We're taking on a new product: a self-driving indoor base with a six-axis collaborative arm on top. The customers are automation firms that supply machine builders. They fit their own gripper, write their own job, and park the robot at one machine after another to load and unload it. Expect about 150 a year. It has to handle 12 kg at 1300 mm reach and come back to the same spot within 0.2 mm. The tool face is ISO 9409-1-50-4-M6, and their grippers draw up to 1 A at 24 V. The arm's foot should be no more than 800 mm off the floor, or it can't work into the machine doors. Coolant mist and dust are normal there, so the arm needs IP54, and no cable may hang outside it.

The tightest gaps between machines are 680 mm, and the lifts take 1050 mm of length and 250 kg. It should drive at 1 m/s and manage ramps up to 8%, including the kink at top and bottom. It must not tip with the full load stretched out in any direction. One charge has to last an eight-hour shift at an average of 300 W, on 48 V because their docks are 48 V. People walk round it all day, so it has to notice them on every side, and anyone beside it must be able to stop it. If power fails, the arm must hold its load.

We have our own machining, sheet metal, welding, printing and paint. Outside we can get castings in sand or metal moulds, forgings, plastic and rubber moulding, extrusions, vacuum forming, gears, springs, circuit boards and the usual catalogue parts.

**Design reasoning**

**1. What the brief loads**

The payload alone puts 12 × 9.81 × 1.3 = 153 N m on the shoulder. With the arm's own weight I estimate a standing 277 N m there, 123 at the elbow and 25 at the first wrist. On an 8% ramp, with 2% rolling loss, 227 kg needs 227 × 9.81 × 0.10 = 223 N of push.

**2. A base that turns in the aisle**

Drive wheels at one end, with castors at the other, are simple, but the far corner would then sweep a radius of about 800 mm. With both drive wheels at mid-length it sweeps 523 mm. So two 150 mm wheels stand in the middle and four swivel castors near the corners. The base is 600 mm wide, which leaves 40 mm a side in a 680 mm gap.

**3. Six wheels on a kinked floor**

- **Fixed wheels lose.** In an 8% dip, the drive wheels of a rigid base would hang about 12 mm clear.
- **A spring at every wheel loses.** The base would sway under the arm, or need six locks there where rockers need two.
- **Choice:** each drive wheel shares a rocker with the castor behind it. The rocker swings ±3.5° on a 25 mm shaft, which covers a 9% change of slope at the castors' worst trail.
- **Grip:** a 200 N gas spring, leaning 26°, presses on the rocker's nose 250 mm from the pivot. The wheel, at 150 mm, gets 200 × cos 26° × 250/150 = 300 N. At a friction of 0.6 the two wheels grip with 360 N, against the 223 N needed.
- **Drive:** each 400 W motor with a 20:1 gearbox gives 23 N m lasting, so the pair push with 2 × 23/0.075 = 613 N.
- **Standing still:** the gas springs lock without current, and so do the castors. The arm moves only while all are locked, so the robot then stands on six wheels and not on two pivots.

**4. Keeping it upright**

Weight goes low. The floor plate is 19 mm steel, 65 kg before its openings, and the 32 kg battery lies on the next plate up. I estimate 410 N m in hand against tipping rearward, 300 forward and 180 sideways, with 12 kg at full reach. The shoulder can peak at 450 N m, so the arm controller keeps its ramps, those of a stop included, within these.

**5. Six joints from three modules**

Planetary gears with 3 arcminutes of play would let the tool wander 1.1 mm at 1300 mm. Strain wave reducers avoid that, and their built-in crossed roller bearings carry the link. Each joint also has an absolute encoder on its output side.

| Joints | Standing load | Reducer, largest average | Motor × ratio × 70% |
|---|---|---|---|
| Base, shoulder | 277 N m | 281 | 3.6 × 120 → 302 |
| Elbow | 123 | 140 | 2.0 × 100 → 140 |
| Three wrists | 25 | 51 | 0.62 × 100 → 43 |

The base joint carries no standing torque on a level floor, but it shares the shoulder's module. Links of 636 and 558 mm plus the wrist's 106 give the 1300 mm.

Housings and arm tubes are A356 castings. At the upper arm's waist, 107 mm across with a 4 mm wall, the 450 N m peak makes about 14 MPa. Stiffness and casting set that wall, not strength.

**6. Holding the load without power**

A sprung pin drops between the six points of a steel star on the rotor. If the pin caught the rotor rigidly, a moving arm could overload the reducer, so the star sits in a slip clutch. At the shoulder it slips at 0.4 × 115 N × 2 faces × 32.35 mm × 120 = 357 N m, over the 277 standing and under the reducer's 459 peak. The price of a pin is free travel. If it lands on top of a point, the rotor turns 60° before the next one catches it. That is 0.5° at the shoulder, which lowers the tool 11 mm at full reach; elbow and wrist bring that to about 20 mm. Twelve points would halve that, but leave the pin less than half the room to drop between them, and a falling joint could outrun it. So six stay. Whether a sink of 20 mm still counts as holding the load is to be asked of the buyer; if not, the brake must change.

**7. Cables inside**

An outside hose is easy to replace, but it snags and the brief forbids it. Every joint is hollow, with a tube of 27, 22 or 13 mm bore that turns with the output. Two power cores, a bus cable and the camera lead twist inside it. At 1500 W the arm draws 31 A, so it has a 32 A fuse.

**8. Seeing and stopping**

Two 270° laser scanners at opposite corners close the field all round. They look out about 270 mm above the floor. Lower things are left to the two cameras in the front skirt and to switching strips in the bumper. Foam at both ends lets the bumper give 30 mm. The same 50 mm cushions at the sides would make the base 700 mm wide, so the sides have none. Four stop buttons, one near each corner, sit 625 mm up in sunk cups. Between machines 680 mm apart, only about 70 mm is left there for a hand, so the cabinet's front and back each have one too, 668 mm up. These two need no cup: their heads end about 40 mm inside the bumper's face.

**9. Making 150 a year**

- **Frame:** laser- and plasma-cut steel plate and sawn tube, welded in a jig. The pivot bores are reamed in line after welding.
- **Deck and rockers:** milled aluminium.
- **Foot, joint housings, arm tubes, elbow bend:** sand cast, then machined only at seats and screw circles, but for the foot, whose whole outside is turned. The walls need draft and even thickness.
- **Shafts, motor carriers, flanges, cable tubes, tool head:** turned.
- **Brake stars, rear plates, brackets, side panels:** laser cut, and folded where needed.
- **Front and rear covers:** vacuum-formed ABS, which needs open shapes and generous corners.
- **Joint caps:** moulded in an aluminium tool. Camera pod and hood are sintered nylon.
- **Bumper:** extruded rubber bars with moulded corners.
- **Bought:** reducers, frameless motors, bearings, encoders, solenoids, wheel drives, castors, gas springs, battery, scanners, cameras, controllers and contactors.

**10. Assembly and service**

1. Weld and coat the frame. Fit the front castors, lift in the rockers from below, push the pivot shaft through and pin the gas springs.
2. Slide in the battery. Fit sensors and electrics, then the upper shelf, and bolt on the deck.
3. Build each joint's core on the bench, try its brake's slip torque, and push the core into its housing from the output end.
4. Bolt down the foot and join the arm outward, threading the cables. Where a steel ring will cover the seam, sealant goes on the spigot and under the screws' heads. Bands and rings then cover the seam screws.
5. Fit covers and bumper, and calibrate.

The rear skirt comes off with three screws. Unplugged, and with its rear strap unscrewed, the battery draws out on runners. Each joint's board lies under a cap with four screws.

**11. Check against the brief**

- **12 kg at 1300 mm:** to be tested. With the tool pointing down and the load's centre under the flange, the shoulder has 3 N m of its lasting 280 to spare, which is less than my estimate of the arm's weight can be trusted to. Leaning the wrist outward adds up to 49 mm and 6 N m at the flange, and more for a load centred further out, which the joint bears only briefly. The arm's weight is to be added up part by part before release; without that spare, the shoulder needs a stronger reducer, and above 302 N m a stronger motor too. The shoulder's reducer is rated at 178 N m, so its life under frequent full-reach work is to be tested.
- **0.2 mm repeatability:** to be tested. The wheels can't park the base that closely, so the wrist camera must then measure a mark at the machine; its error is to be worked out.
- **Tool face, 1 A at 24 V:** pattern met, four M6 on a 50 mm circle; the fits of boss and bore, h8 and H7, aren't in the model yet. Current met; the socket is rated 1.5 A.
- **Foot height 800 mm:** met, 720.
- **IP54:** not met as drawn. Gaskets and rubber bands close most of the arm, and sealant closes the six seams under split steel rings, which don't seal. But the slide rings leave a gap of 0.4 mm at each turning joint. Each needs a touching lip seal, and the deck's cable hole, which joins the foot to the fan-swept cabinet, a closure that lets the cables twist. Both are to be worked out, since the drag eats into the shoulder's spare 3 N m. The foot's underside, the camera pod's joints, the tool flange and the caps' screws have no seal in the model either, and need sealant or gaskets. The cabinet's fans draw in the same mist, so its vents need filters.
- **No outside cables:** met up to the tool socket, where the gripper's own lead begins.
- **680 mm gap, 1050 mm length:** met, 600 and 948 over the bumper, with the arm folded and turned to stay within it.
- **250 kg:** estimated at 215, to be weighed. That may be too low: the parts as drawn add up to about 231, before cables. With 12 kg on the arm that makes 243, still within what the lifts take, but close to it: 7 kg are left for the cables. Those are to be added up, and the frame lightened if they weigh more. On the ramp it would need 243 × 9.81 × 0.10 = 238 N, against a grip of 360.
- **1 m/s:** met, 1.18 at 150 rpm.
- **8% ramps:** met for wheel travel; grip to be tested.
- **No tipping:** to be tested. Sideways is the weak direction.
- **Eight hours at 300 W on 48 V:** to be tested. A new battery run right down gives 51.2 V × 60 Ah / 300 W = 10.2 h, or 8.2 h at 80% capacity. To keep a reserve as well, it must be renewed sooner. One of 50 Ah would be about 5 kg lighter, but would give 8.5 h when new, and a reserve or ageing can use up that half hour. The navigation computer alone can take 60 W of that average. At 300 Wh a litre the cells take 51.2 × 60 / 300 = 10 litres of the case's 17. The docks must charge its 16 cells at up to 58.4 V and meet the pads under the floor plate; the buyer has yet to confirm both.
- **Notices people all round:** not met yet, for want of a limit on turning and of a safety rating for the scanners; the rest is to be tested. Low objects beside and behind it are only felt. So the wheel drive's safe speed holds reversing to 0.2 m/s, from which it stops in 20 mm. It must also turn slowly enough to stop within the little that the bare rubber gives at the sides; that speed is to be worked out. The scanners as specified show no safety rating: ISO 3691-4 asks performance level d for detecting people, so their type must be confirmed or changed.
- **Stop within reach:** met, at all four corners in the open, and at the cabinet's front and back between machines 680 mm apart.
- **Holds its load:** at rest, to be tested; while lowering, not met yet. By the sums it holds after the 20 mm sink, but a power failure in mid-movement leaves the clutches to stop the arm. Lowering must be slow enough for the pin to drop between the passing points, and for the shoulder clutch's spare 357 − 277 = 80 N m then to stop the arm in a short drop; that speed is to be worked out and tried. Each clutch is tried on the bench, since friction below 0.31 would let the shoulder slip under its 277 N m.

**12. Open points**

The model that follows doesn't have these yet:

- **Holding up release:** the speed limits for turning the base and for lowering the arm, the lip seals at the turning joints, the arm's other missing seals, the closure of the deck's cable hole, the cabinet's filters, the tool face's fits, the scanners' rating, and the sum of the arm's weight.

design.py (build123d, millimetres) builds the pieces and their assembly, and ends with product, the parts list, where each made piece names the folder of its shop programs. Its other words: bodies: what moves as one, the first standing still; joins: how the copies of a body hold; joints: a tree, each at 0 in the pose drawn; stops: copies that meet at the end of a range; loops: pins that close a linkage; couples: gears, screws, belts and cables; rolls: how it runs on the floor; cables: drawn only; order: each copy with the way it comes from, and how far; show: about six seconds of the product at work; along: threaded on before the wire is fixed; yearly: how many are made in a year; spec: the ratings, loads, sizes and flows of such a product; drives: what moves each axis; tools: tool points with their payload; tolerances: datums, sizes and fits that matter, by piece. Part 1 of 5:

FILE: design.py
"""Mobile manipulator: a six-axis collaborative arm of 1300 reach on a two-wheel self-driving base."""

import math
from collections import defaultdict
from dataclasses import dataclass
from functools import cache

from build123d import *


# ---------------------------------------------------------------- screws and stock
CLEAR = {2: 2.4, 3: 3.4, 4: 4.5, 5: 5.5, 6: 6.6, 8: 9, 10: 11}  # clearance holes, ISO 273
PITCH = {2: 0.4, 3: 0.5, 4: 0.7, 5: 0.8, 6: 1, 8: 1.25, 10: 1.5}
CAP_HEAD = {2: 3.8, 3: 5.5, 4: 7, 5: 8.5, 6: 10, 8: 13, 10: 16}  # ISO 4762
CAP_KEY = {2: 1.5, 3: 2.5, 4: 3, 5: 4, 6: 5, 8: 6, 10: 8}
SUNK_HEAD = {3: 6.72, 4: 8.96, 5: 11.2, 8: 17.92}  # ISO 10642
BUTTON_HEAD = {3: (5.7, 1.65), 4: (7.6, 2.2), 5: (9.5, 2.75)}  # ISO 7380
LOW_KEY = {3: 2, 4: 2.5, 5: 3, 8: 5}
NUT = {4: (7, 3.2), 5: (8, 4.7)}  # ISO 4032: across flats, height
WASHER = {4: (4.3, 9, 0.8), 5: (5.3, 10, 1)}  # ISO 7089
STANDOFF = {3: (5.5, 6), 4: (7, 8)}  # across flats; length of stud and thread
SUNK = 0.4  # countersunk heads lie this far under the face
LEAD_IN = 0.5
SLIP = 0.06  # play of a pilot, taken off the shaft
PILOT_PLAY = 0.03  # play of the three pilots on a reducer, whose own sizes are h6 and H7; ours are held to JS7 and js7
BOND = 0.05  # play of a bonded seat
GRIP = 0.5  # rubber is this much over its hole, or under its seat
SHEET, PANEL, BRIGHT, RUBBER, BOARD = 3.04, 1.9, 0.76, 2, 1.6  # brackets, side panels, bright rings, seam bands, circuit boards
RING_PLAY, RING_WRAP, RING_FREE = 0.4, 359.5, 10  # a ring is this much narrower than its seat; a bright one is open at the back, and rolled so many degrees tighter than it sits
BEND = 4  # inner radius on the brake

# ---------------------------------------------------------------- the arm's axes and its pose
DECK_Z, ARM_Y = 720, -100
SHOULDER_UP, SHOULDER_OUT, UPPER_ARM, ELBOW_IN, FOREARM, WRIST, TOOL = 165, 182, 636, 132, 558, 106, 113
POSE = {"base": -30, "shoulder": 0, "elbow": 164, "wrist 1": 6, "wrist 2": 6, "tool roll": 0}
# Degrees each way. There are no hard stops: the controller keeps the ranges, and keeps the arm clear of itself, the hood and the cabinet.
RANGE = {"base": 270, "shoulder": 180, "elbow": 166, "wrist 1": 180, "wrist 2": 180, "tool roll": 270}


@dataclass(frozen=True)
class Seam:
    """A spigot in a socket, held by a ring of radial countersunk screws under a band. Its screws are."""

    seat: float  # the socket's outside, where the band lies
    bore: float
    inside: float  # of the spigot
    width: float
    count: int
    m: int
    screw: int  # length

    @property
    def row(self):
        """From the socket's end to the screws."""
        return self.m + 2

    @property
    def spigot(self):
        return self.width + 1


LARGE_SEAM = Seam(seat=145.5, bore=130, inside=110, width=14, count=12, m=5, screw=16)
SHOULDER_SEAM = Seam(seat=136, bore=122, inside=102, width=14, count=12, m=5, screw=16)
ELBOW_SEAM = Seam(seat=113, bore=101, inside=86, width=12, count=12, m=4, screw=12)
MEDIUM_SEAM = Seam(seat=116.5, bore=104, inside=88, width=11, count=12, m=4, screw=12)
FOREARM_SEAM = Seam(seat=86, bore=76, inside=61, width=12, count=12, m=4, screw=12)
SMALL_SEAM = Seam(seat=85, bore=76, inside=62, width=10, count=8, m=3, screw=10)


@dataclass(frozen=True)
class Reducer:
    """A hollow strain wave unit with its own crossed roller bearing, to the bolt circles and ratings of the SHG series; size 17 in a short build."""

    size: int
    ratio: int
    flange: tuple  # diameter, thickness, bolt circle
    body: tuple  # diameter, depth behind the flange
    output: tuple  # diameter, height before the flange's seat, bolt circle, pilot bore
    shaft: tuple  # diameter, bore
    inlet: tuple  # the input end: diameter, bolt circle, thread
    m: int  # flange and output screws
    output_screws: int
    torque: tuple  # N m: rated, largest average, peak
    grams: tuple  # housing, output, input shaft


@dataclass(frozen=True)
class Motor:
    """A frameless torque motor of a standard diameter, stacked and wound to order for 48 V."""

    d: float
    stack: float
    winding: float  # height of the end windings
    gap_d: float
    bore: float
    slots: int
    torque: float
    rpm: int
    amps: int
    grams: tuple  # stack, windings, rotor


REDUCER_SCREWS, INLET_SCREWS, INLET_OUT, OUTPUT_PILOT = 12, 6, 7, 3
AIR_GAP, STATOR_RIM = 0.6, 1.2
RUN_GAP = 1  # between a housing's mouth and the flange that turns before it
STAR_T, STAR_BLANK, STAR_POINTS, STAR_POINT_W, STAR_PLAY = 2, 2.28, 6, 4, 0.4  # the brake star, which is ground from its blank
SHIM_T, SHIM_W, DISC_T, LINING_T, LINING_MU = 0.5, 1.75, 0.61, 0.5, 0.4  # its slip clutch: a shim on the bearing, and a lining and a pressure disc on each side
KEY_FLAT, DISC_PLAY, WAVE_H, WAVE_FREE = 0.8, 0.2, 1.1, 4.6  # the two flats that carry those discs, and the wave spring's fitted and free height
RETAINER_T, RETAINER_WRAP, RETAINER_GROOVE, RETAINER_LAND = 1, 355, (1.1, 0.6), 1  # the ring that backs that spring: its groove's width and depth, and the shaft behind it
ROTOR_WEB, RING_T, RING_STEP, READER, READER_GAP, READER_PITCH = 5.5, 1.6, 0.6, (12, 16, 2), 0.6, 10
RING_RIM, RING_HUB, RING_SLEEVE, RING_SCREW_AT, TUBE_FLOAT = 6, (3, 3.6), 1, 180, 0.5  # the output encoder's ring: its disc, hub and sleeve stand so far off the tube
SOLENOID_D, SOLENOID_H, SOLENOID_THREAD, SOLENOID_PITCH, SOLENOID_NOSE, PIN_D, PIN_STROKE, PIN_REACH = 16, 8, 8, 0.75, 5, 4, 2.5, 1.7
PIN_TAIL, PIN_THREAD, RELEASE_HOLE, KNOB = (5, 12), (5, 4), 6.5, (12, 2.5)  # the hand release: the pin's tail, its thread and the screw's hold in it, the board's hole, the knurled head
GROMMET_WALL = 2.5  # a grommet's hole is this much wider than its lead
HEAT_BLOCK, HEAT_X, HEAT_SCREWS, HEAT_PAD = (15.875, 44, 12.7), -30.5, 28, 6  # under the large drives' transistors
PLATE_UP, PLATE_POSTS = 12, (75, 205, 295)  # standoffs of the rear plate: height, angles
SOLENOID_AT, LEAD_AT, ROTOR_READER_AT, OUTPUT_READER_AT = 115, 180, 250, 345  # angles round the joint
RIM_DRAFT = 2  # of the housing's slanted rim, each way from the mould's parting
CAP_DRAFT = 1.5
CAP_WALL, CAP_GRIP, GASKET_LIP = 2.5, 3, (1.2, 2.5)
GASKET_SQUEEZE = (1, 0.12, 0.4)  # the cap sinks in by 1 at least, else by 12% of the gap, a squeeze of 11 to 25%; that part stands 0.4 in from the outside


@dataclass(frozen=True)
class Joint:
    """One size of joint. z is its axis, 0 at the side port, which points along +x; the output looks down, the cap up."""

    name: str
    d: float
    wall: float
    mouth: float  # z of the housing's open end
    top: float  # z of the cap's face
    taper: float  # the cap's radius is this much less than the barrel's
    edge: float  # radius of the cap's edge
    rim: tuple  # z of the housing's slanted rim: opposite the port, half way, at the port
    cap_rim: tuple
    slide: float  # width of the dark ring at the mouth
    seam: Seam
    reducer: Reducer
    motor: Motor
    bearing: tuple  # the rotor's rear bearing: bore, outside, width
    ledge: tuple  # bore and thickness of the ledge that carries the core
    carrier: tuple  # thickness of its flange, diameter of its can
    web: float  # of the output flange
    sink: float  # the reducer stands this deep in the output flange
    tube: tuple  # the cable tube: its journals, its body, its bore
    tube_bearing: tuple  # at its tail: bore, outside, width
    shaft_bore: float
    star_r: float
    clutch: tuple  # outside of the brake star's slip clutch, and newtons of its wave spring
    release: int  # length of the thumb screw in the brake pin
    plate_r: float  # where the rear plate's standoffs stand
    lead: float  # hole for the motor's leads
    posts: tuple  # of board and cap: radius, angle from the port, thread, the two lengths
    board_r: float
    screws: tuple  # lengths at the reducer's flange, at its output, in the cap

    r = property(lambda j: j.d / 2)
    face = property(lambda j: j.mouth - RUN_GAP - j.sink)  # the reducer's output face
    shoulder = property(lambda j: j.mouth - j.slide)  # where the next socket ends
    seat = property(lambda j: j.face + j.reducer.output[1])  # the reducer's flange
    ledge_z = property(lambda j: j.seat + j.carrier[0])
    body_end = property(lambda j: j.seat + j.reducer.body[1])
    inlet_z = property(lambda j: j.body_end + INLET_OUT)
    stack_z = property(lambda j: j.body_end + j.motor.winding + 1.5)
    wall_z = property(lambda j: j.stack_z + j.motor.stack + j.motor.winding + 1.5)  # the carrier's rear wall
    back = property(lambda j: j.wall_z + j.bearing[2])
    star_z = property(lambda j: j.back + SHIM_T + DISC_T + LINING_T)
    wave_z = property(lambda j: j.star_z + STAR_T + LINING_T + DISC_T)
    retainer_z = property(lambda j: j.wave_z + WAVE_H)
    step_z = property(lambda j: j.retainer_z + RETAINER_T + RETAINER_LAND)  # the rotor encoder's ring
    plate_z = property(lambda j: j.back + PLATE_UP)
    plate_top = property(lambda j: j.plate_z + SHEET)
    ring_z = property(lambda j: j.plate_top + READER[2] + READER_GAP)  # the output encoder's ring
    board_z = property(lambda j: j.plate_top + j.posts[3])
    post_top = property(lambda j: j.board_z + BOARD + j.posts[4])
    pin_r = property(lambda j: j.star_r - PIN_REACH)
    lead_r = property(lambda j: j.motor.d / 2 - j.lead / 2 - 0.1)
    notch_x = property(lambda j: j.carrier[1] / 2 - 1)  # the cables pass plate and board beyond this
    post_angles = property(lambda j: (j.posts[1], 180 - j.posts[1], 180 + j.posts[1], -j.posts[1]))


LARGE = Joint(
    "Large", d=150, wall=4.5, mouth=-79, top=96, taper=4, edge=9, rim=(26, 63, 80), cap_rim=(49, 70, 83), slide=8, seam=LARGE_SEAM,
    reducer=Reducer(32, 120, flange=(142, 11, 132), body=(115, 32.5), output=(97, 25, 72, 50), shaft=(44, 36), inlet=(54, 45, 4), m=5, output_screws=16, torque=(178, 281, 459), grams=(2500, 750, 350)),
    motor=Motor(d=100, stack=25, winding=6, gap_d=75, bore=62, slots=24, torque=3.6, rpm=2400, amps=22, grams=(420, 260, 250)),
    bearing=(60, 78, 10), ledge=(122, 11), carrier=(5, 107), web=9, sink=0, tube=(30, 31.75, 27), tube_bearing=(30, 37, 4), shaft_bore=54, star_r=40, clutch=(69, 115), release=20, plate_r=48, lead=7,
    posts=(59, 40, 4, 18, 23), board_r=65, screws=(25, 16, 10))
MEDIUM = Joint(
    "Medium", d=120, wall=4, mouth=-66, top=78, taper=3, edge=8, rim=(-5, 37, 64), cap_rim=(14, 46, 67), slide=4, seam=MEDIUM_SEAM,
    reducer=Reducer(25, 100, flange=(110, 9, 102), body=(90, 27.5), output=(76, 21, 57, 40), shaft=(35, 29), inlet=(42, 35.5, 3), m=4, output_screws=16, torque=(87, 140, 204), grams=(1120, 330, 150)),
    motor=Motor(d=85, stack=20, winding=5.5, gap_d=63, bore=52, slots=18, torque=2, rpm=3000, amps=15, grams=(255, 160, 155)),
    bearing=(50, 65, 7), ledge=(95, 9), carrier=(4, 92), web=6, sink=0, tube=(25, 26.9, 22), tube_bearing=(25, 32, 4), shaft_bore=43, star_r=34, clutch=(59, 72), release=20, plate_r=39.5, lead=6,
    posts=(46, 45, 3, 15, 16), board_r=51, screws=(20, 12, 8))
SMALL = Joint(
    "Small", d=90, wall=3.5, mouth=-45, top=63, taper=2, edge=6, rim=(1, 29, 47), cap_rim=(16, 36, 50), slide=4, seam=SMALL_SEAM,
    reducer=Reducer(17, 100, flange=(80, 7, 74), body=(64, 20), output=(54, 20, 40, 29), shaft=(24, 19), inlet=(32, 25.5, 3), m=3, output_screws=12, torque=(31, 51, 70), grams=(450, 150, 80)),
    motor=Motor(d=60, stack=12, winding=4.5, gap_d=45, bore=37, slots=18, torque=0.62, rpm=3000, amps=6, grams=(95, 50, 50)),
    bearing=(35, 47, 7), ledge=(68, 7), carrier=(3, 67), web=6, sink=5, tube=(15, 17.46, 13), tube_bearing=(15, 21, 4), shaft_bore=31.5, star_r=24.2, clutch=(40, 32), release=10, plate_r=29.5, lead=4,
    posts=(33, 45, 3, 10, 8), board_r=37.5, screws=(16, 10, 8))


@dataclass(frozen=True)
class Housing:
    """A T-shaped housing: the joint in it, and its side port."""

    joint: Joint
    seam: Seam
    port_d: float
    port_end: float
    crotch: float  # how far the blend runs out along the barrel

    neck = property(lambda h: h.port_end - h.seam.width)


BASE_HOUSING = Housing(LARGE, LARGE_SEAM, port_d=147, port_end=SHOULDER_OUT + LARGE.shoulder, crotch=4)
SHOULDER_HOUSING = Housing(LARGE, SHOULDER_SEAM, port_d=141, port_end=104, crotch=7)
ELBOW_HOUSING = Housing(MEDIUM, ELBOW_SEAM, port_d=117, port_end=82, crotch=4)
WRIST_HOUSING = Housing(SMALL, SMALL_SEAM, port_d=86.5, port_end=WRIST + SMALL.shoulder, crotch=1.2)

# ---------------------------------------------------------------- the arm's links
LINK_WALL = 4
FOOT_D, FOOT_RIM, FOOT_CONE, FOOT_BOLTS, FOOT_PINS, FOOT_SEAT, FOOT_POCKET, FOOT_WALL, PIN = 214, 6, 52, 180, 170, 16, 20, 8, 6
FOOT_TOP = SHOULDER_UP + LARGE.shoulder
UPPER_ARM_ROWS = [(69, SHOULDER_HOUSING.port_end), (62, 128), (56.5, 165), (54.5, 205), (53.5, 330), (54.5, 450), (56, 510), (58, UPPER_ARM - ELBOW_HOUSING.port_end)]  # radius, distance from the shoulder
BEND_END, BEND_D = 84, (118, 90)  # the elbow bend: its reach along the forearm, and its two ends
FOREARM_ROWS = [(44.5, BEND_END), (42, 150), (40, 260), (40, 380), (41.5, 455), (44, FOREARM - WRIST_HOUSING.port_end)]
HEAD_END, HEAD_BORE, HEAD_SCREWS, HEAD_PILOT = -103, 64, (74, 6), 1.5
LIGHT_W, LIGHT_D, LIGHT_SLOT = 4, 84, (6, 3.5)
BUTTON_AT, BUTTON_D, PLUG_D, SPOT_FACE, FITTING_PITCH, FITTING_Z = 245, 12, 8, 16, 1, -80  # the teach button, and the tool socket opposite it
ISO_FLANGE = {"boss": 63, "height": 6, "bore": 31.5, "circle": 50, "thread": 6, "pin": 6}  # ISO 9409-1-50-4-M6
FLANGE_BACK, FLANGE_BACK_D, TOOL_THREAD_DEPTH, TOOL_PIN_DEPTH = -98, 59, 11, 8  # a boss on its back keeps the tool's holes blind
TOOL_BOARD_D, TOOL_POSTS, TOOL_POST_H = 60, (22, (90, 270)), 5
POD_OFF, POD_D, POD_NOSE_D, POD_BACK, POD_SEAM, POD_FRONT, POD_WALL = 75, 59, 51, -50, -97, -163, 2.5
POD_NECK, POD_SCREWS, POD_SADDLE, POD_CABLE = (30, 40, -79), (-68, -90), 8, 6  # width, length, middle
POD_DOME = 26  # length of its rounded end
POD_ACCESS, POD_PLUG = CAP_HEAD[3] + 1, 5  # the holes for the driver, and the length of the plugs that close them
POD_RIDGE, POD_LEDGE, POD_TIES, POD_EARS, WINDOW_T = 26, 14, 18, 17.5, 2

# ---------------------------------------------------------------- chassis and frame
CORNER = (198, 322)  # centres of the corners of the skirt; the bumper's lie further out along y
FLOOR_Z, FLOOR_T, FLOOR_R = 42, 19.05, 78
MID_Z, MID_T, MID_SIZE, MID_CUT_Y = 117, 9.53, (470, 786), 254  # behind that line the middle plate is only as wide as the battery's way
WEB_X, WEB_Y, MOTOR_BAY, TENON, SIDE_TENON_Y, CROSS_TENON_X, SLOT_PLAY = 138, 205, 48, 40, 160, 75, 0.25  # outer face of the side webs, inner face of the cross webs
PIVOT_T = 12.7  # the webs that carry the rockers' shaft
WAIST_Z, WAIST_T, WAIST_R = 299, 4.76, 57
POST, POST_WALL, POST_AT = 38.1, 4.76, (170, 225)
DECK_T, BAR_T, BAR_W, BAR_L = 15.88, 12.7, 50.8, 750
BAR_Z = DECK_Z - DECK_T - BAR_T
FLOOR_TOP, MID_TOP, WAIST_TOP = FLOOR_Z + FLOOR_T, MID_Z + MID_T, WAIST_Z + WAIST_T
DECK_SCREWS, DECK_REBATE, SIDE_TOP = (-285, -95, 95, 285), 20, DECK_Z - 1
SHELF_Z, SHELF_LIP, SHELF_SCREW_Z = 520, 32, 500
SHELF_W, SHELF_L, SHELF_RAIL_W, SHELF_SCREWS = 296, 2 * POST_AT[1] + POST, 30, (132, 200)  # the shelf lies on two rails, 3 clear of the posts each side
CABLE_Y, CABLE_HOLE, WEB_HOLE_Z, DRIVER_HOLE = 305, 36, 89, 12
VENT_X, VENT_Y, VENT = (-90, 90), 275, (90, 24)

# ---------------------------------------------------------------- running gear
WHEEL_D, WHEEL_W, WHEEL_X, WHEEL_RIM, WHEEL_WEB, WHEEL_BOLTS, WHEEL_PILOT, WHEEL_PILOT_H = 150, 50, 177, 128, 9, 38, 20, 5
AXLE_Z = WHEEL_D / 2
FRONT_CASTOR, CASTOR_D, CASTOR_W, CASTOR_GAP, CASTOR_TRAIL = (166, -290), 75, 40, 6, 24
CASTOR_WASHER, CASTOR_NUT, CASTOR_BOLT = (18, 2), (13, 6.5), (8, 11)  # at each end of its axle: across, and how far each stands out
REAR_CASTOR, CASTOR_PLATE, CASTOR_HOLES, CASTOR_HEAD, CASTOR_ROOM = (196, 300), (60, 80, 4), (45, 60), (58, 14), 136
CASTOR_LOCK, LOCK_HOLE = (34, 30), 36  # the housing of a castor's lock, over its plate
# Each drive wheel shares a rocker with the castor behind it, over a change of slope of 9%. A gas spring presses it down, so that it keeps 300 N where a twisted floor unloads its side.
# The arm moves only while wheels, castors and both gas springs are locked: the robot then stands on all six wheels, not on the pivots.
# With 12 kg at full reach it has 410 N m in hand against tipping rearward, 300 forward and 180 sideways; the arm controller keeps its ramps, those of a stop too, within these.
ROCKER_T, ROCKER_HUB, SWING, PIVOT_Z, PIVOT_D, PIVOT_L, PIVOT_BOSS = 23.8, 104, 3.5, 88, 25, 30.5, 50  # the rockers and their angle each way
PIVOT_Y, ROCKER_X = REAR_CASTOR[1] / 2, WEB_X + (PIVOT_L - ROCKER_T) / 2
NOSE_Y, TAIL_Y, TAIL_Z, HUB_NOTCH = (-74, -50), (236, 257), 80, (-56, 78)  # the stops under the middle plate; the tail's underside, over the castor's wheels; that plate's notch
BUSH, SHAFT_THREAD, SHAFT_WASHER = (32, 39, 3, 10), (10, 25), (10.5, 30, 2.5)  # outside, flange, its thickness, length; the ends of the shaft
STRUT_Y, STRUT_L, STRUT_BOSS, STRUT_NOTCH = (-100, -180), 185, 11, (156, -142, -90)  # the gas spring's two eyes and their distance; the metal round its pins; its way through the middle plate
STRUT_TUBE, STRUT_ROD, STRUT_STROKE, STRUT_EYE = (22, 14, 115), 10, 40, (8.1, 18, 9.8)  # its tube's diameter and ends; its eyes' bore, outside and thickness
STRUT_HEAD, STRUT_NECK = 26, 22  # its release head, and from there to the upper eye
STRUT_PIN, STRUT_LUG = (8, 10, 6, 11), (12.7, 32)  # ISO 7379: shoulder, its length, thread, its length; thickness and height of the lug on the post
STRUT_TOP = PIVOT_Z + math.sqrt(STRUT_L**2 - (STRUT_Y[0] - STRUT_Y[1]) ** 2)
PAD_T, PAD_BOLTS, PAD_THREAD = 12.7, (-22, 0, 22), 24  # the plate that carries a rear castor on its rocker
GEAR_PILOT, GEAR_FLANGE, GEAR_BOLTS, GEAR_NOSE, GEAR_OUT, WHEEL_MOTOR = 76, (98, 8), 87, (74, 30), (50, 36), (60, 135)
BATTERY, BATTERY_SCREW_X, STRAP_H, STRAP_Z, STRAP_Y = (270, 484, 130), 100, 40, 175, POST_AT[1] + POST / 2
BATTERY_GRIP, BATTERY_GRIP_X, GUIDE_PIN, GUIDE_COLLAR = (80, 34, 40), 85, (8, 20), (10, 3)  # its grips: width, depth, height; the two pins that hold its front end, and their hexagons
RUNNER, RUNNER_T, RUNNER_Y, RUNNER_SCREWS, RUNNER_PLAY = (27, 600, 15), 4, 60, (5, 140, 9), 0.5  # the angles that it slides in: their middle; count, pitch and edge distance of their screws
RUNNER_X, BATTERY_Z = BATTERY[0] / 2 + RUNNER_PLAY + RUNNER_T, MID_TOP + RUNNER_T
CHARGE_AT, CHARGE_BLOCK, CHARGE_PAD, CHARGE_PITCH, CHARGE_SCREWS = (-60, -150), (138, 60, 12), (44, 44, 4.76), 54, (122, 30)
RING_LUG, LUG_BARREL, LUG_ROOM, LUG_SPRING = (5.3, 10, 1), (5.6, 9.5, 16), (22, 14), (5.3, 11, 1.2)  # a charge lead's lug; its barrel: outside, from the screw, height; its opening in the block

# ---------------------------------------------------------------- covers
COVER = 3  # wall of the formed shells
TRIM = 5  # they end this far before their corners run out
SEAM_GAP = 0.5
BUMPER_Z, BUMPER_R, BUMPER_EDGE = (38, 69), 102, (13, 10)
BUMPER_LIP, BUMPER_GROOVE = 10, (82.5, 88, 62)
# At front and back the bumper stands on a foam cushion, and gives 30 before anything hard is met. Where the scanners' fields are muted, the robot runs at 0.2 m/s and stops in 20.
CUSHION, CUSHION_T, CUSHION_TIP = 50, 25, 8  # its depth, its thickness, and the depth at which its tips end
BUMPER_Y = CORNER[1] + CUSHION
EDGE_Z, EDGE_JOINT, EDGE_GAP, EDGE_LEAD = (41, 59), 130, 10, (255, 140, 4)  # the two switching strips in that groove; where they meet, and their leads' holes
SKIRT = [(80, 71), (89.5, 251, 6), (0, 263)]  # outline from the corner's centre: out, up, radius
PANEL_X, PANEL_Z, PANEL_OUT, PANEL_LEAN, PANEL_R = (92, 123), (137, 125), 10, 2, 14  # the raised panel in the skirt's front: its face, its foot
EYE_Z, EYE, CAMERA, CAMERA_NOSE, CAMERA_GLASS, CAMERA_SCREWS = 190, (86, 21), (90, 25, 25), 3.5, (79, 15), 45
CAMERA_LENSES = ((-29, 7), (-8, 10), (21, 7), (34, 4))  # place and diameter
LAMP_X, LAMP, LAMP_T = (64, 80.5), (51, 6.5), 6
LAMP_BOARD, LAMP_HOLES, LAMP_POST = (172, 60), (100, 44), 10
SENSOR_PLATE, SENSOR_FOLD, SENSOR_FOOT, SENSOR_SCREWS = (150, 90), 83, (110, -345), (40, -360)
SKIRT_SCREW_Z, SKIRT_SIDE_Y, SKIRT_TAB_Y, SKIRT_END_X = 91, (-110, 110), (-305, 305), (-170, 0, 170)  # a side panel's screws go into two lugs and two welded tabs
SOFT_WASHER = (5.3, 10, 1.5)  # under the rear shell's screws, where the formed wall varies
LUG_W, LUG_FOOT, LUG_H, LUG_SCREWS, LOWER_LUG_X, SKIRT_LUG_T = 40, 34, 50, (22, 11), 148, 4.76
NECK, NECK_Z, NECK_R, NECK_OPEN, NECK_SCREW_X, NECK_SCREW_Y, NECK_SCREW_Z, TAB = (200, 329), 263.5, 18, (148, 272), 113, (-285, 150), 288, 24
OPEN_TAB_X = 158  # a tab that shows beside the front scanner
SCANNER_AT, SCANNER, SCANNER_WINDOW = (210, -340), (50, 50, 8), (42, 20)  # side, height, corner; diameter, height
SCANNER_TURN = 45  # each scanner looks out over its corner, and so along one end and one side
SCANNER_SCREWS, SCANNER_FEET, SCANNER_STEP, SCANNER_FOOT = 20, 15, 32, 30
CABINET_CORNER = (216, 338)
CABINET = [(62, 297), (52.5, 718, 25), (0, DECK_Z)]
SCOOP = (236, 26, 20, 10)  # width, height, corner, depth
SIDE_SCREWS, SIDE_LIP, SIDE_SCREW_R = (-290, 0, 290), 30, 43
FAN, FAN_PITCH, FAN_HOLE, FAN_BORE, GRILLE = (120, 25), 105, 4.3, 115.6, (6, 12)
BACK_Z, FAN_X, SWITCH_Y, PANEL_HOLE = 555, 66, -130, 22.3  # fans on the back, and the row of controls under them
STOP_Y, STOP_Z, CUP, CUP_HOLE, CUP_RIM, CUP_WALL = 268, 625, (60, 104, 37), 108, 126, 2.5  # a stop button at each corner, sunk in a cup in the side panel: the cup's floor, mouth and depth
END_STOP_Z, STOP_PLATE = 668, (90, 44)  # one more in the middle of each end, between the rear recess and the roof; the plate under it
CONTROLS = {"Charge socket": -150, "Main switch": -75, "Pendant socket": 0, "Reset button": 75, "Brake release": 150}
RECESS, RECESS_Z, RECESS_R = (380, 242, 20, 20), 497, 9  # they stand in a recess, so that none reaches past the bumper: width, height, corner, depth
SWITCH_PLATE, BUTTON_BLOCK, SWITCH_BLOCK = (60, 80), (38, 30, 33), (50, 64, 60)
CLINCH = (5.4, 0.9, 7.9, 2)  # self-clinching nut M4: shank and body
HOOD, HOOD_R, HOOD_EYE_Z = (158, 70, 78), (14, 3), 782.5
HOOD_Y, HOOD_WALL, HOOD_SCREWS, HOOD_LEAD, HOOD_FOOT = -335, 2, (68, 20), (42, 6, 13), (64, 33, 22)


@dataclass(frozen=True)
class Unit:
    """A bought electrical unit with screw ears, and rows of sockets on its top."""

    bought: str
    grams: int
    size: tuple
    at: tuple
    z: float
    fins: int
    sockets: int

    @property
    def holes(self):
        rows = (-self.size[1] / 4, self.size[1] / 4) if self.size[1] > 80 else (0,)
        return [(side * (self.size[0] + EAR) / 2, y) for side in (-1, 1) for y in rows]

    def socket(self, k):
        in_a_row = min(self.sockets, self.size[0] // SOCKET_PITCH)
        row, place = divmod(k, in_a_row)
        return self.size[0] * ((place + 0.5) / in_a_row - 0.5), SOCKET[1] + row * SOCKET_PITCH - self.size[1] / 2, self.size[2] + SOCKET[2]


EAR, EAR_T, SOCKET, SOCKET_PITCH = 12, 2, (14, 12, 8), 16
CONTACTOR = "two-pole DC contactor 80 V 60 A, coil 24 V, with mirror contact"
UNITS = {
    "Arm controller": Unit("robot controller 48 V DC, 1500 W peak, with precharge, brake chopper, bus master, safe stop inputs and an isolated 48 V logic output of 2 A, 6 A for a second", 7200, (260, 190, 120), (0, -115), WAIST_TOP, 14, 11),
    "Wheel servo drive": Unit("two-axis servo drive 48 V, 2 x 12 A, 36 A at peak, with precharge, brake outputs, safe speed and safe torque off", 900, (150, 100, 45), (-115, 60), WAIST_TOP, 10, 13),
    "Converter 24 V": Unit("DC-DC converter 48 V to 24 V, 200 W", 550, (60, 150, 40), (-218, -100), WAIST_TOP, 5, 2),
    "Converter 12 V": Unit("DC-DC converter 48 V to 12 V, 150 W", 550, (60, 150, 40), (218, -100), WAIST_TOP, 5, 2),
    "Arm contactor": Unit(CONTACTOR, 380, (54, 50, 60), (-215, 150), WAIST_TOP, 0, 3),
    "Second arm contactor": Unit(CONTACTOR, 380, (54, 50, 60), (218, 60), WAIST_TOP, 0, 3),
    "Wheel contactor": Unit(CONTACTOR, 380, (54, 50, 60), (-100, 150), WAIST_TOP, 0, 3),
    "Charge contactor": Unit(CONTACTOR, 380, (54, 50, 60), (215, 150), WAIST_TOP, 0, 3),
    "Brake relay": Unit("two-channel safety relay, two force-guided contacts in series, 60 V DC 3 A, coils 24 V, with feedback contacts", 160, (54, 36, 50), (25, 126), WAIST_TOP, 0, 3),
    "Main fuse": Unit("fuse holder with three ways, 63 A, 32 A and 10 A, 80 V DC", 260, (54, 60, 35), (76, 180), WAIST_TOP, 0, 4),
    "Branch fuses": Unit("fuse block with four ways, 32 A, 32 A, 10 A and 5 A, 80 V DC", 290, (64, 60, 35), (-12, 180), WAIST_TOP, 0, 5),
    "Sounder": Unit("warning sounder 24 V 1 W, 85 dB", 60, (40, 40, 25), (0, -245), WAIST_TOP, 0, 1),
    "Navigation computer": Unit("fanless GPU computer 12 V 60 W, with Wi-Fi and gyroscope", 1700, (150, 130, 75), (0, 150), SHELF_Z, 12, 7),
    "Safety controller": Unit("programmable safety controller 24 V 6 W, with two-channel inputs and outputs", 450, (135, 90, 70), (0, 5), SHELF_Z, 0, 22),
    "Network switch": Unit("Ethernet switch, 5 ports, 24 V 4 W", 250, (96, 80, 30), (0, -185), SHELF_Z, 0, 6),
}
POWER_PLUGS = {  # where the cables end on the boards
    "48 V in": (-52, 27), "48 V to 24 V": (-32, 27), "48 V to 12 V": (-12, 27), "24 V in": (35, 27),
    **{name: (-52.5 + 17.5 * k, -27) for k, name in enumerate(("arm logic", "wheel logic", "safety", "network", "fan 1", "fan 2", "lamps"))}}
TOOL_PLUGS = {"bus": (2, -3), "button": (-16, 11), "socket": (14, -12)}
PLUGS = {  # the terminals and sockets of the drive boards, all on the side toward the cap; the elbow's has a fused terminal for the wrists
    "Large": {"plus": (31, 4), "minus": (22, -44), "bus tube": (28, -18), "bus notch": (50, 20), "motor": (-48, 0), "brake": (-24, 52), "rotor encoder": (-19, -55), "output encoder": (54, -20)},
    "Medium": {"plus": (19, 33), "wrists": (-1, 33), "minus": (15, -33), "bus tube": (22, -17), "bus notch": (40, 17), "motor": (-41, 0), "brake": (-18, 41), "rotor encoder": (-12, -42.5), "output encoder": (40.5, -17)},
    "Small": {"plus": (13, 24), "minus": (10, -24), "bus tube": (15, -13), "bus notch": (28, 12.5), "motor": (-29, 0), "brake": (-11.5, 29.8), "rotor encoder": (-5, -30.5), "output encoder": (28, -12)}}
MOTOR_LEADS = {"Large": (2.3, 6.35, 8), "Medium": (1.9, 5, 5), "Small": (1.4, 5, 5)}  # over thin PTFE; the pitch of their terminal block, and from its pins to its mouth
TERMINAL_H, LUG_L, PLUG_H = 7, 12, 9  # a screw terminal's height, the length of its ring lugs, and the height of a signal plug with its bend
POWER_BOARD, POWER_AT, POWER_HOLES, POWER_POST = (140, 70), (105, 65), [(x, y) for x in (-63, 0, 63) for y in (-7, 12)], 10

UP = (Align.CENTER, Align.CENTER, Align.MIN)
DOWN = (Align.CENTER, Align.CENTER, Align.MAX)
SIDES = (-1, 1)


# ================================================================ sketches and features that many pieces share
def outline(points, plane=Plane.XZ):
    """A closed sketch through the points; a third number rounds that corner."""
    with BuildSketch(plane) as sketch:
        Polygon(*[p[:2] for p in points], align=None)
        for x, y, radius in (p for p in points if len(p) > 2):
            fillet(sketch.vertices().sort_by_distance((x, y, 0))[0], radius)
    return sketch.sketch


def parallel(points, by):
    """The line that runs at a distance to the left of the points, with its corner radii."""
    ways = [(Vector(b[:2]) - Vector(a[:2])).normalized() for a, b in zip(points, points[1:])]
    line = []
    for point, a, b in zip(points, [ways[0], *ways], [*ways, ways[-1]]):
        moved = Vector(point[:2]) + Vector(-a.Y - b.Y, a.X + b.X) * (by / (1 + a.dot(b)))
        line.append((moved.X, moved.Y, *(radius - math.copysign(by, a.cross(b).Z) for radius in point[2:])))
    return line


def strip(points, thickness, plane):
    """The section of a bent sheet that lies to the left of the points."""
    return outline([*points, *parallel(points, thickness)[::-1]], plane)


def polar(radius, angle, z=0):
    return Vector(radius * math.cos(math.radians(angle)), radius * math.sin(math.radians(angle)), z)


def on_circle(radius, angles, z=0):
    return [Pos(polar(radius, angle, z)) for angle in angles]


def evenly(count, start=0):
    return [start + 360 * k / count for k in range(count)]


def radial(radius, angle, z):
    """A place on a cylinder about z, looking out."""
    return Rot(0, 0, angle) * Pos(radius, 0, z) * Rot(0, 90, 0)


def seam_places(seam, radius, end, way=1):
    """The screws of a seam whose socket ends at z = end and opens along way."""
    return [radial(radius, angle, end - way * seam.row) for angle in evenly(seam.count, 180 / seam.count)]


def countersink(m, places, depth):
    """Clearance holes for countersunk screws, down from each place."""
    top, hole = SUNK_HEAD[m] / 2 + SUNK, CLEAR[m] / 2
    with BuildPart(mode=Mode.PRIVATE) as cutter:
        revolve(outline([(0, 0.2), (top + 0.2, 0.2), (hole, hole - top), (hole, -depth), (0, -depth)]), Axis.Z)
    with Locations(*places):
        add(cutter.part, mode=Mode.SUBTRACT)


def socket_holes(seam, end, way=1, at=Location()):
    countersink(seam.m, [at * place for place in seam_places(seam, seam.seat / 2, end, way)], (seam.seat - seam.bore) / 2 + 1)


def spigot_holes(seam, end, way=1):
    with Locations(*seam_places(seam, seam.bore / 2, end, way)):
        Cylinder(seam.m / 2, (seam.bore - seam.inside) / 2 + 1, align=DOWN, mode=Mode.SUBTRACT)


def socket_line(seam, end, way=1):
    """Radius and z round a socket, from the root of the band's seat over the end to the bottom of the bore."""
    seat, bore = seam.seat / 2, seam.bore / 2
    return [(r, end - way * back) for r, back in ((seat, seam.width), (seat, 0), (bore + LEAD_IN, 0), (bore, LEAD_IN), (bore, seam.spigot + 1))]


def spigot_line(seam, end, way=1):
    """Radius and z round the spigot for that socket, from its shoulder to the edge of its bore."""
    r = (seam.bore - SLIP) / 2
    return [(x, end - way * back) for x, back in ((r, 0), (r, seam.spigot - LEAD_IN), (r - LEAD_IN, seam.spigot), (seam.inside / 2, seam.spigot))]


def ring(inside, outside, z0, z1):
    return [(inside / 2, z0), (outside / 2, z0), (outside / 2, z1), (inside / 2, z1)]


def drill(d, places, depth=1000):
    """Holes down from each place."""
    with Locations(*places):
        Cylinder(d / 2, depth, align=DOWN, mode=Mode.SUBTRACT)


def corners(x, y):
    return [(i * x, k * y) for i in SIDES for k in SIDES]


PORT = Rot(0, 90, 0)  # turns z into x
FLIP = Rot(180, 0, 0)
ORIGIN = Location()
ABOUT = Rot(0, 0, 180)


# ================================================================ joint housings, caps and gaskets
def barrel_r(j, z):
    """The barrel is straight up to the port's axis, and narrows from there to the cap."""
    return j.r - j.taper * (max(z, 0) / j.top) ** 2


def barrel_section(j, inset, z0, z1):
    with BuildSketch(Plane.XZ) as sketch:
        with BuildLine():
            Polyline((j.r - inset, 0), (j.r - inset, z0), (0, z0), (0, z1), (barrel_r(j, z1) - inset, z1))
            ThreePointArc(*[(barrel_r(j, z) - inset, z) for z in (0, z1 / 2, z1)])
        make_face()
    return sketch.sketch


def above_rim(j, heights, lift=0, draft=0):
    """All that lies above a slanted rim, which is an arc when seen from the side."""
    arc = Edge.make_three_point_arc(*[(x, 0, z + lift) for x, z in zip((-j.r, 0, j.r), heights)])
    a, b = arc @ -0.1, arc @ 1.1
    with BuildPart() as room:
        with BuildSketch(Plane.XZ) as side:
            with BuildLine():
                ThreePointArc((a.X, a.Z), (0, heights[1] + lift), (b.X, b.Z))
                Polyline((b.X, b.Z), (b.X, 2 * j.top), (a.X, 2 * j.top), (a.X, a.Z))
            make_face()
        for way in SIDES:
            extrude(side.sketch, j.d, dir=(0, way, -math.tan(math.radians(draft))))
    return room.part


def port_blend(h):
    """The side port, which flows from a circle at its band into the barrel."""
    j, r, points = h.joint, h.port_d / 2, 24

    def point(angle, t):
        y, z, up = r * math.cos(angle), r * math.sin(angle), (r + h.crotch) * math.sin(angle)
        head, corner = Vector(h.neck, y, z), Vector(math.sqrt(barrel_r(j, z) ** 2 - y * y), y, z)
        normal = polar(1, 88 * math.cos(angle))
        foot = normal * (barrel_r(j, up) - 0.2) + Vector(0, 0, up)
        along = corner - foot - normal * (corner - foot).dot(normal)
        poles = (head, head + (corner - head) * 0.7, foot + along * 0.8, foot)
        return sum((pole * (math.comb(3, k) * t**k * (1 - t) ** (3 - k)) for k, pole in enumerate(poles)), Vector())

    def loop(at):
        return Wire([Edge.make_spline([at(math.tau * (k / points + 0.25)) for k in range(points)], periodic=True, parameters=list(range(points + 1)))])

    loops = [loop(lambda angle: point(angle, k / 6)) for k in range(7)]
    heart = loop(lambda angle: Vector(-5, r / 2 * math.cos(angle), r / 2 * math.sin(angle)))
    return Solid(Shell([*Shell.make_loft(loops).faces(), *Shell.make_loft([loops[-1], heart], ruled=True).faces(), Face(loops[0]), Face(heart)]))


@cache
def housing_skin(h):
    j = h.joint
    with BuildPart() as skin:
        revolve(barrel_section(j, 0, j.mouth, j.top).rotate(Axis.Z, 180), Axis.Z)
        add(port_blend(h))
        add(above_rim(j, j.rim, draft=RIM_DRAFT), mode=Mode.SUBTRACT)
    return skin.part


def mouth_line(j):
    """Radius and z of what is bored from a housing's mouth: the room of the reducer's flange, then the ledge."""
    room, bore = (j.reducer.flange[0] + 1) / 2, j.ledge[0] / 2
    return [(room, j.mouth), (room, j.ledge_z), (bore + LEAD_IN, j.ledge_z), (bore, j.ledge_z + LEAD_IN), (bore, j.ledge_z + j.ledge[1])]


@cache
def housing_room(h):
    """The cored room behind the ledge and in the port."""
    j, floor = h.joint, h.joint.ledge_z + h.joint.ledge[1]
    wide, bore, behind = h.port_d / 2 - j.wall - 1, h.seam.bore / 2, h.port_end - h.seam.spigot - 1
    wide = max(wide, h.seam.bore / 2 + 0.5)
    with BuildPart() as port:
        revolve(outline([(0, 0), (0, wide), (behind - 2 * (wide - bore), wide), (behind, bore), (h.port_end + 1, bore), (h.port_end + 1, 0)], Plane.XY), Axis.X)
        revolve(outline([(0, -j.d), (j.r - 0.6, -j.d), (j.r - 0.6, floor), (0, floor)]), Axis.Z, mode=Mode.SUBTRACT)  # the collar round the reducer
    with BuildPart() as room:
        revolve(barrel_section(j, j.wall, floor, j.top).rotate(Axis.Z, 180), Axis.Z)
        add(port.part)
    return room.part


def housing(h):
    j = h.joint
    with BuildPart() as part:
        add(housing_skin(h))
        revolve(outline([(0, h.neck), *socket_line(h.seam, h.port_end)[:2], (0, h.port_end)], Plane.ZX), Axis.X)
        add(housing_room(h), mode=Mode.SUBTRACT)
        revolve(outline([(0, h.port_end), *socket_line(h.seam, h.port_end)[2:4], (0, h.port_end - LEAD_IN)], Plane.ZX), Axis.X, mode=Mode.SUBTRACT)
        revolve(outline([(0, j.mouth), *mouth_line(j), (0, mouth_line(j)[-1][1])]), Axis.Z, mode=Mode.SUBTRACT)
        drill(j.reducer.m, [at * FLIP for at in on_circle(j.reducer.flange[2] / 2, evenly(REDUCER_SCREWS), j.ledge_z)], j.ledge[1])
        socket_holes(h.seam, h.port_end, at=PORT)
    return part.part


def gasket_lip(j):
    """The lip that stands inside housing and cap, and keeps the gasket and the cap in place."""
    with BuildPart() as lip:
        revolve(barrel_section(j, j.wall + 0.2, -j.r, j.top), Axis.Z)
        add(above_rim(j, j.rim, -GASKET_LIP[1], RIM_DRAFT), mode=Mode.INTERSECT)
    return lip.part


def gasket_top(j):
    """All that lies over the gasket before the cap squeezes it."""
    least, share, _ = GASKET_SQUEEZE
    return above_rim(j, [high + max(least, share * (high - low)) for low, high in zip(j.rim, j.cap_rim)])


def gasket_barrel(j):
    with BuildPart() as barrel:
        revolve(barrel_section(j, 0, -j.r, j.top), Axis.Z)
        add(above_rim(j, j.cap_rim), mode=Mode.SUBTRACT)
        revolve(barrel_section(j, GASKET_SQUEEZE[2], -j.r, j.top), Axis.Z)
        add(gasket_top(j), mode=Mode.SUBTRACT)
    return barrel.part


def gasket(j):
    with BuildPart() as part:
        add(gasket_barrel(j))
        add(above_rim(j, j.rim, draft=RIM_DRAFT), mode=Mode.INTERSECT)
        add(gasket_lip(j) - gasket_top(j))
        revolve(barrel_section(j, j.wall + 0.2 + GASKET_LIP[0], -j.r, j.top), Axis.Z, mode=Mode.SUBTRACT)
    return part.part


def cap_room(j):
    radius, notch = j.posts[0], CAP_HEAD[j.posts[2]] + 1.2
    with BuildPart() as room:
        revolve(barrel_section(j, CAP_WALL, -j.r, j.top - CAP_WALL), Axis.Z)
        fillet(room.edges().group_by(Axis.Z)[-1], j.edge - CAP_WALL)
        with BuildSketch(Plane.XY.offset(j.post_top)):  # screw bosses, tied to the wall
            with Locations(*[Rot(0, 0, angle) for angle in j.post_angles]):
                SlotCenterPoint((radius + 10, 0), (radius, 0), notch + 4)
        extrude(amount=j.top - j.post_top, taper=-CAP_DRAFT, mode=Mode.SUBTRACT)
    return room.part


def cap(j):
    radius, _, m = j.posts[:3]
    notch, floor = CAP_HEAD[m] + 1.2, j.post_top + CAP_GRIP
    with BuildPart() as part:
        revolve(barrel_section(j, 0, -j.r, j.top), Axis.Z)
        fillet(part.edges().group_by(Axis.Z)[-1], j.edge)
        add(cap_room(j), mode=Mode.SUBTRACT)
        add(above_rim(j, j.cap_rim), mode=Mode.INTERSECT)
        with BuildSketch(Plane.XY.offset(floor)):  # the screws' notches run out through the edge
            with Locations(*[Rot(0, 0, angle) for angle in j.post_angles]):
                SlotCenterPoint((radius + 10, 0), (radius, 0), notch)
        extrude(amount=j.top - j.post_top, taper=-CAP_DRAFT, mode=Mode.SUBTRACT)
        drill(CLEAR[m], on_circle(radius, j.post_angles, floor), CAP_GRIP)
        badge = radius - notch / 2 - 1
        revolve(outline([(0, j.top), (0, j.top - 0.5), (badge - 1.5, j.top - 0.5), (badge - 1, j.top - 1), (badge, j.top)]), Axis.Z, mode=Mode.SUBTRACT)
    return part.part


def bright_ring(j):
    """A rolled strip of polished stainless steel that springs onto a socket and hides its screws."""
    with BuildPart() as part:
        revolve(outline(ring(j.seam.seat, j.seam.seat + 2 * BRIGHT, 0, j.seam.width - RING_PLAY)), Axis.Z, RING_WRAP)
    return part.part


def slide_ring(j):
    with BuildPart() as part:
        revolve(outline(ring(flange_rim(j), j.d - 1, 0, j.slide - 0.4)), Axis.Z)
    return part.part


def band(seam):
    with BuildPart() as part:
        revolve(outline(ring(seam.seat - 2 * GRIP, seam.seat + 2 * RUBBER, 0, seam.width)), Axis.Z)
    return part.part


def carrier_section(j):
    flange, body, can, stator = j.reducer.flange[0] / 2, (j.reducer.body[0] + PILOT_PLAY) / 2, j.carrier[1] / 2, (j.motor.d + BOND) / 2
    pilot, room, bearing, stack_end = (j.ledge[0] - SLIP) / 2, j.motor.d / 2 - STATOR_RIM, (j.bearing[1] + BOND) / 2, j.stack_z + j.motor.stack
    return [(body + LEAD_IN, j.seat), (flange, j.seat), (flange, j.ledge_z), (pilot, j.ledge_z), (pilot, j.body_end + 3), (can, j.body_end + 3 + pilot - can),
            (can, j.back - LEAD_IN), (can - LEAD_IN, j.back), (bearing + LEAD_IN, j.back), (bearing, j.back - LEAD_IN), (bearing, j.wall_z), (room, j.wall_z), (room, stack_end),
            (stator, stack_end), (stator, j.body_end + 1 + LEAD_IN), (stator + LEAD_IN, j.body_end + 1), (body, j.body_end + 1), (body, j.seat + LEAD_IN)]


def carrier(j):
    """The motor's can: it centres on the reducer, and holds stator and rear bearing."""
    with BuildPart() as part:
        revolve(outline(carrier_section(j)), Axis.Z)
        drill(CLEAR[j.reducer.m], on_circle(j.reducer.flange[2] / 2, evenly(REDUCER_SCREWS), j.ledge_z), j.carrier[0])
        drill(3, on_circle(j.plate_r, PLATE_POSTS, j.back), j.bearing[2])
        drill(j.lead + 0.2, [lead_hole(j, j.back)], j.back - j.stack_z - j.motor.stack)  # it runs on as a groove in the wall, down to the stator
    return part.part

def rotor_shaft_section(j):
    front, tail, web = j.body_end + 3, j.step_z + RING_T, j.inlet_z + ROTOR_WEB
    pilot, seat, journal, bore, inside = (j.reducer.inlet[0] + PILOT_PLAY) / 2, (j.motor.bore - BOND) / 2, j.bearing[0] / 2, j.reducer.shaft[1] / 2, j.shaft_bore / 2
    return [(pilot + LEAD_IN, front), (seat + 2, front), (seat + 2, j.stack_z), (seat, j.stack_z), (seat, j.wall_z - 0.3), (seat - 0.3, j.wall_z), (journal, j.wall_z), (journal, j.step_z - 0.2),
            (journal - 0.2, j.step_z), (journal - RING_STEP, j.step_z), (journal - RING_STEP, tail - 0.3), (journal - RING_STEP - 0.3, tail), (inside, tail), (inside, web), (bore, web), (bore, j.inlet_z), (pilot, j.inlet_z), (pilot, front + LEAD_IN)]


def retainer_groove(j):
    (width, depth), top = RETAINER_GROOVE, j.retainer_z + RETAINER_T
    return ring(j.bearing[0] - 2 * depth, j.bearing[0] + 1, top - width, top)


def rotor_shaft(j):
    _, circle, m = j.reducer.inlet
    with BuildPart() as part:
        revolve(outline(rotor_shaft_section(j)), Axis.Z)
        revolve(outline(retainer_groove(j)), Axis.Z, mode=Mode.SUBTRACT)
        with BuildSketch(Plane.XY.offset(j.back)):  # the flats that carry the pressure discs
            with PolarLocations(j.bearing[0] / 2, 2, 90):
                Rectangle(2 * KEY_FLAT, j.bearing[0])
        extrude(amount=PLATE_UP, mode=Mode.SUBTRACT)
        drill(CLEAR[m], on_circle(circle / 2, evenly(INLET_SCREWS), j.inlet_z + ROTOR_WEB), ROTOR_WEB)
    return part.part


def flange_rim(j):
    return j.d - 6


def flange_pilot(j):
    return j.reducer.output[3] - PILOT_PLAY


def flange_dish(j):
    return j.reducer.body[0] + 2 * RUN_GAP


def output_flange_section(j):
    hub, bore, web, rim = flange_pilot(j) / 2, (j.tube[0] + BOND) / 2, j.face - j.web, j.mouth - RUN_GAP
    dish = [(flange_dish(j) / 2, z) for z in (j.face, rim)] if j.sink else []
    return [(flange_rim(j) / 2, j.shoulder), *spigot_line(j.seam, j.shoulder), (j.seam.inside / 2, web), (bore + LEAD_IN, web), (bore, web + LEAD_IN), (bore, j.face + OUTPUT_PILOT - 2 * LEAD_IN),
            (bore + LEAD_IN, j.face + OUTPUT_PILOT - LEAD_IN), (hub - LEAD_IN, j.face + OUTPUT_PILOT - LEAD_IN), (hub, j.face + OUTPUT_PILOT - 2 * LEAD_IN), (hub, j.face), *dish, (flange_rim(j) / 2, rim)]


def output_screws(j, z):
    return on_circle(j.reducer.output[2] / 2, evenly(j.reducer.output_screws), z)


def output_flange(j):
    with BuildPart() as part:
        revolve(outline(output_flange_section(j)), Axis.Z)
        drill(CLEAR[j.reducer.m], output_screws(j, j.face), j.web)
        spigot_holes(j.seam, j.shoulder)
    return part.part


def cable_tube_section(j):
    journal, body, bore = (d / 2 for d in j.tube)
    front, shoulder, rear, tail = j.face - j.web, j.face + OUTPUT_PILOT - LEAD_IN, j.plate_top - j.tube_bearing[2] - TUBE_FLOAT, j.ring_z + RING_T + RING_HUB[1]
    return [(bore, front), (journal - 0.3, front), (journal, front + 0.3), (journal, shoulder), (body, shoulder), (body, rear), (journal, rear), (journal, tail - 0.3), (journal - 0.3, tail), (bore, tail)]


def cable_tube(j):
    """It turns with the output, keeps the cables off the rotor, and carries the output encoder's ring next to its bearing in the rear plate."""
    with BuildPart() as part:
        revolve(outline(cable_tube_section(j)), Axis.Z)
    return part.part


def star_sketch(j):
    with BuildSketch() as sketch:
        Circle(j.pin_r - PIN_D / 2 - 0.5)
        with PolarLocations(0, STAR_POINTS, SOLENOID_AT + 180 / STAR_POINTS):
            Rectangle(j.star_r + 1, STAR_POINT_W, align=(Align.MIN, Align.CENTER))
        Circle(j.star_r, mode=Mode.INTERSECT)
    return sketch.sketch


def brake_star(j):
    """It is a holding brake: in every stop the motor brings the joint to rest before the pin drops. The star is held between two dry linings, which slip at 357, 158 and 48 N m
    at the joint: over the standing loads of 277, 123 and 25, and under the reducers' peaks of 459, 204 and 70. Each core is tried on the bench, and trimmed by its shim."""
    with BuildPart() as part:
        extrude(star_sketch(j), STAR_T)
        drill(j.bearing[0] + STAR_PLAY, [Pos(0, 0, STAR_T)])
    return part.part


def pressure_disc(j):
    """The rotor shaft's flats turn it, so that only the linings slip."""
    bore = j.bearing[0] + DISC_PLAY
    with BuildSketch() as hole:
        Circle(bore / 2)
        Rectangle(bore + 1, bore - 2 * KEY_FLAT, mode=Mode.INTERSECT)
    with BuildPart() as part:
        with BuildSketch():
            Circle(j.clutch[0] / 2)
            add(hole.sketch, mode=Mode.SUBTRACT)
        extrude(amount=DISC_T)
    return part.part


def reader_places(j):
    """The rotor's reader hangs under the rear plate, the output's stands on it."""
    under = Rot(0, 0, ROTOR_READER_AT) * Pos(j.bearing[0] / 2 - 1, 0, j.plate_z) * FLIP
    return under, Rot(0, 0, OUTPUT_READER_AT) * Pos(j.tube[0] / 2 + 2.5, 0, j.plate_top)


def reader_holes():
    return [Pos(READER[0] - 3, side * READER_PITCH / 2, READER[2]) for side in SIDES]


def cable_notch(j):
    """Width of the notch in rear plate and board."""
    return j.tube[0] * 0.6 + 5


def tube_hole(j):
    return j.tube[0] + 2


def core_places(j):
    """The four cores in the cable tube."""
    return corners(*[j.tube[2] / 6] * 2)


def joint_disc(j, hole):
    """The outline of rear plate and drive board."""
    with BuildSketch() as sketch:
        Circle(j.board_r)
        with Locations((j.notch_x, 0)):
            RectangleRounded(j.r, cable_notch(j), 2, align=(Align.MIN, Align.CENTER), mode=Mode.SUBTRACT)
        Circle(hole / 2, mode=Mode.SUBTRACT)
    return sketch.sketch


def lead_hole(j, z):
    """Where the motor's leads pass carrier and rear plate: as far out as the stator's seat allows, clear of the brake star's points."""
    return Pos(polar(j.lead_r - 0.2, LEAD_AT, z))


def heat_screws(z):
    return [Pos(HEAT_X, side * HEAT_SCREWS / 2, z) for side in SIDES]


def rear_plate(j):
    with BuildPart() as part:
        extrude(joint_disc(j, j.tube_bearing[1] + BOND), SHEET)
        drill(CLEAR[3], on_circle(j.plate_r, PLATE_POSTS, SHEET))
        drill(j.posts[2], on_circle(j.posts[0], j.post_angles, SHEET))
        drill(SOLENOID_THREAD, on_circle(j.pin_r, [SOLENOID_AT], SHEET))
        drill(j.lead + GROMMET_WALL, [lead_hole(j, SHEET)])
        if j is LARGE:
            drill(3, heat_screws(SHEET))
        drill(2, [Pos((reader * hole).position.X, (reader * hole).position.Y, SHEET) for reader in reader_places(j) for hole in reader_holes()])
    return part.part


def drive_board(j):
    with BuildPart() as part:
        extrude(joint_disc(j, tube_hole(j)), BOARD)
        drill(j.posts[2] + 0.3, on_circle(j.posts[0], j.post_angles, BOARD))
        drill(RELEASE_HOLE, on_circle(j.pin_r, [SOLENOID_AT], BOARD))
    return part.part


def make_heat_block():
    """With the pad on it, it leads the power stage's heat into the rear plate, and so to carrier and housing."""
    with BuildPart() as part:
        with Locations((HEAT_X, 0, 0)):
            Box(*HEAT_BLOCK, align=UP)
        countersink(3, heat_screws(HEAT_BLOCK[2]), HEAT_BLOCK[2])
    return part.part


# ---------------------------------------------------------------- bought for the joints
def reducer_housing(j):
    unit, front = j.reducer, j.face + 1
    with BuildPart() as part:
        revolve(outline(ring(unit.shaft[0] + 0.8, unit.body[0], front, j.body_end)), Axis.Z)
        chamfer(part.edges().filter_by(GeomType.CIRCLE).group_by(SortBy.RADIUS)[-1], 0.8)
        revolve(outline(ring(unit.body[0] - 2, unit.flange[0], j.seat - unit.flange[1], j.seat)), Axis.Z)
        drill(unit.m + 0.5, on_circle(unit.flange[2] / 2, evenly(REDUCER_SCREWS), j.seat), unit.flange[1])
        drill(unit.output[0] + 0.8, [Pos(0, 0, j.seat - 2)])  # the output turns in here, on its crossed rollers
    return part.part


def reducer_output(j):
    unit = j.reducer
    with BuildPart() as part:
        revolve(outline(ring(unit.shaft[0] + 0.8, unit.output[0], j.face, j.seat - 2.3)), Axis.Z)
        drill(unit.output[3], [Pos(0, 0, j.face + OUTPUT_PILOT)])
        drill(unit.m, [at * FLIP for at in output_screws(j, j.face)], 2 * unit.m)
    return part.part


def reducer_input(j):
    unit = j.reducer
    with BuildPart() as part:
        revolve(outline(ring(unit.shaft[1], unit.shaft[0], j.face + OUTPUT_PILOT + 0.5, j.inlet_z)), Axis.Z)
        revolve(outline(ring(unit.shaft[1], unit.inlet[0], j.body_end + 0.4, j.inlet_z)), Axis.Z)
        chamfer(part.edges().group_by(Axis.Z)[-1].sort_by(SortBy.RADIUS)[-1], LEAD_IN)
        drill(unit.inlet[2], on_circle(unit.inlet[1] / 2, evenly(INLET_SCREWS), j.inlet_z), 5.5)
    return part.part


def stator(j):
    with BuildPart() as part:
        with BuildSketch():
            Circle(j.motor.d / 2)
            Circle(j.motor.gap_d / 2, mode=Mode.SUBTRACT)
            with PolarLocations(j.motor.gap_d / 2, j.motor.slots):
                Rectangle(2, 1.2, mode=Mode.SUBTRACT)
        extrude(amount=j.motor.stack)
    return part.part


def windings(j):
    motor = j.motor
    inner, outer = motor.gap_d / 2 + 1.3, motor.d / 2 - STATOR_RIM - 0.8
    with BuildPart() as part:
        for z, way in ((0, -1), (motor.stack, 1)):
            high, low = z + way * motor.winding, z + way * (motor.winding - 1)
            revolve(outline([(inner, z), (outer, z), (outer, low), (outer - 1, high), (inner + 1, high), (inner, low)]), Axis.Z)
    return part.part


def rotor(j):
    with BuildPart() as part:
        revolve(outline(ring(j.motor.bore, j.motor.gap_d - 2 * AIR_GAP, 0, j.motor.stack)), Axis.Z)
    return part.part


def bearing_ring(size, outer):
    bore, outside, width = size
    split = bore + 0.32 * (outside - bore)
    with BuildPart() as part:
        revolve(outline(ring(split + 0.1, outside, 0, width) if outer else ring(bore, split, 0, width)), Axis.Z)
        chamfer(part.edges().filter_by(GeomType.CIRCLE).group_by(SortBy.RADIUS)[-1 if outer else 0], 0.3)
    return part.part


def clutch_shim(j):
    """It bears on the bearing's inner ring alone."""
    return washer(j.bearing[0] + DISC_PLAY, j.bearing[0] + 2 * SHIM_W, SHIM_T)


def brake_lining(j):
    return washer(j.bearing[0] + STAR_PLAY, j.clutch[0], LINING_T)


def wave_spring(j):
    """At its fitted height, 3.5 under its free one, so that 0.3 of scatter in the stack is under a tenth of its force; drawn without its waves"""
    return washer(j.bearing[0] + STAR_PLAY, j.clutch[0], WAVE_H)


def retaining_ring(j):
    """Flat wire, sprung into the shaft's groove."""
    with BuildPart() as part:
        revolve(outline(ring(2 * retainer_groove(j)[0][0], j.clutch[0], 0, RETAINER_T)), Axis.Z, RETAINER_WRAP)
    return part.part


def rotor_ring(j):
    """Its steel hub is bonded against the shaft's step, and bears no load."""
    with BuildPart() as part:
        revolve(outline(ring(j.bearing[0] - 2 * RING_STEP + BOND, j.clutch[0], 0, RING_T)), Axis.Z)
        chamfer(part.edges().group_by(Axis.Z)[0].sort_by(SortBy.RADIUS)[0], 0.2)
    return part.part


def ring_screw(j, radius):
    return radial(radius, RING_SCREW_AT, RING_T + RING_HUB[1] / 2)
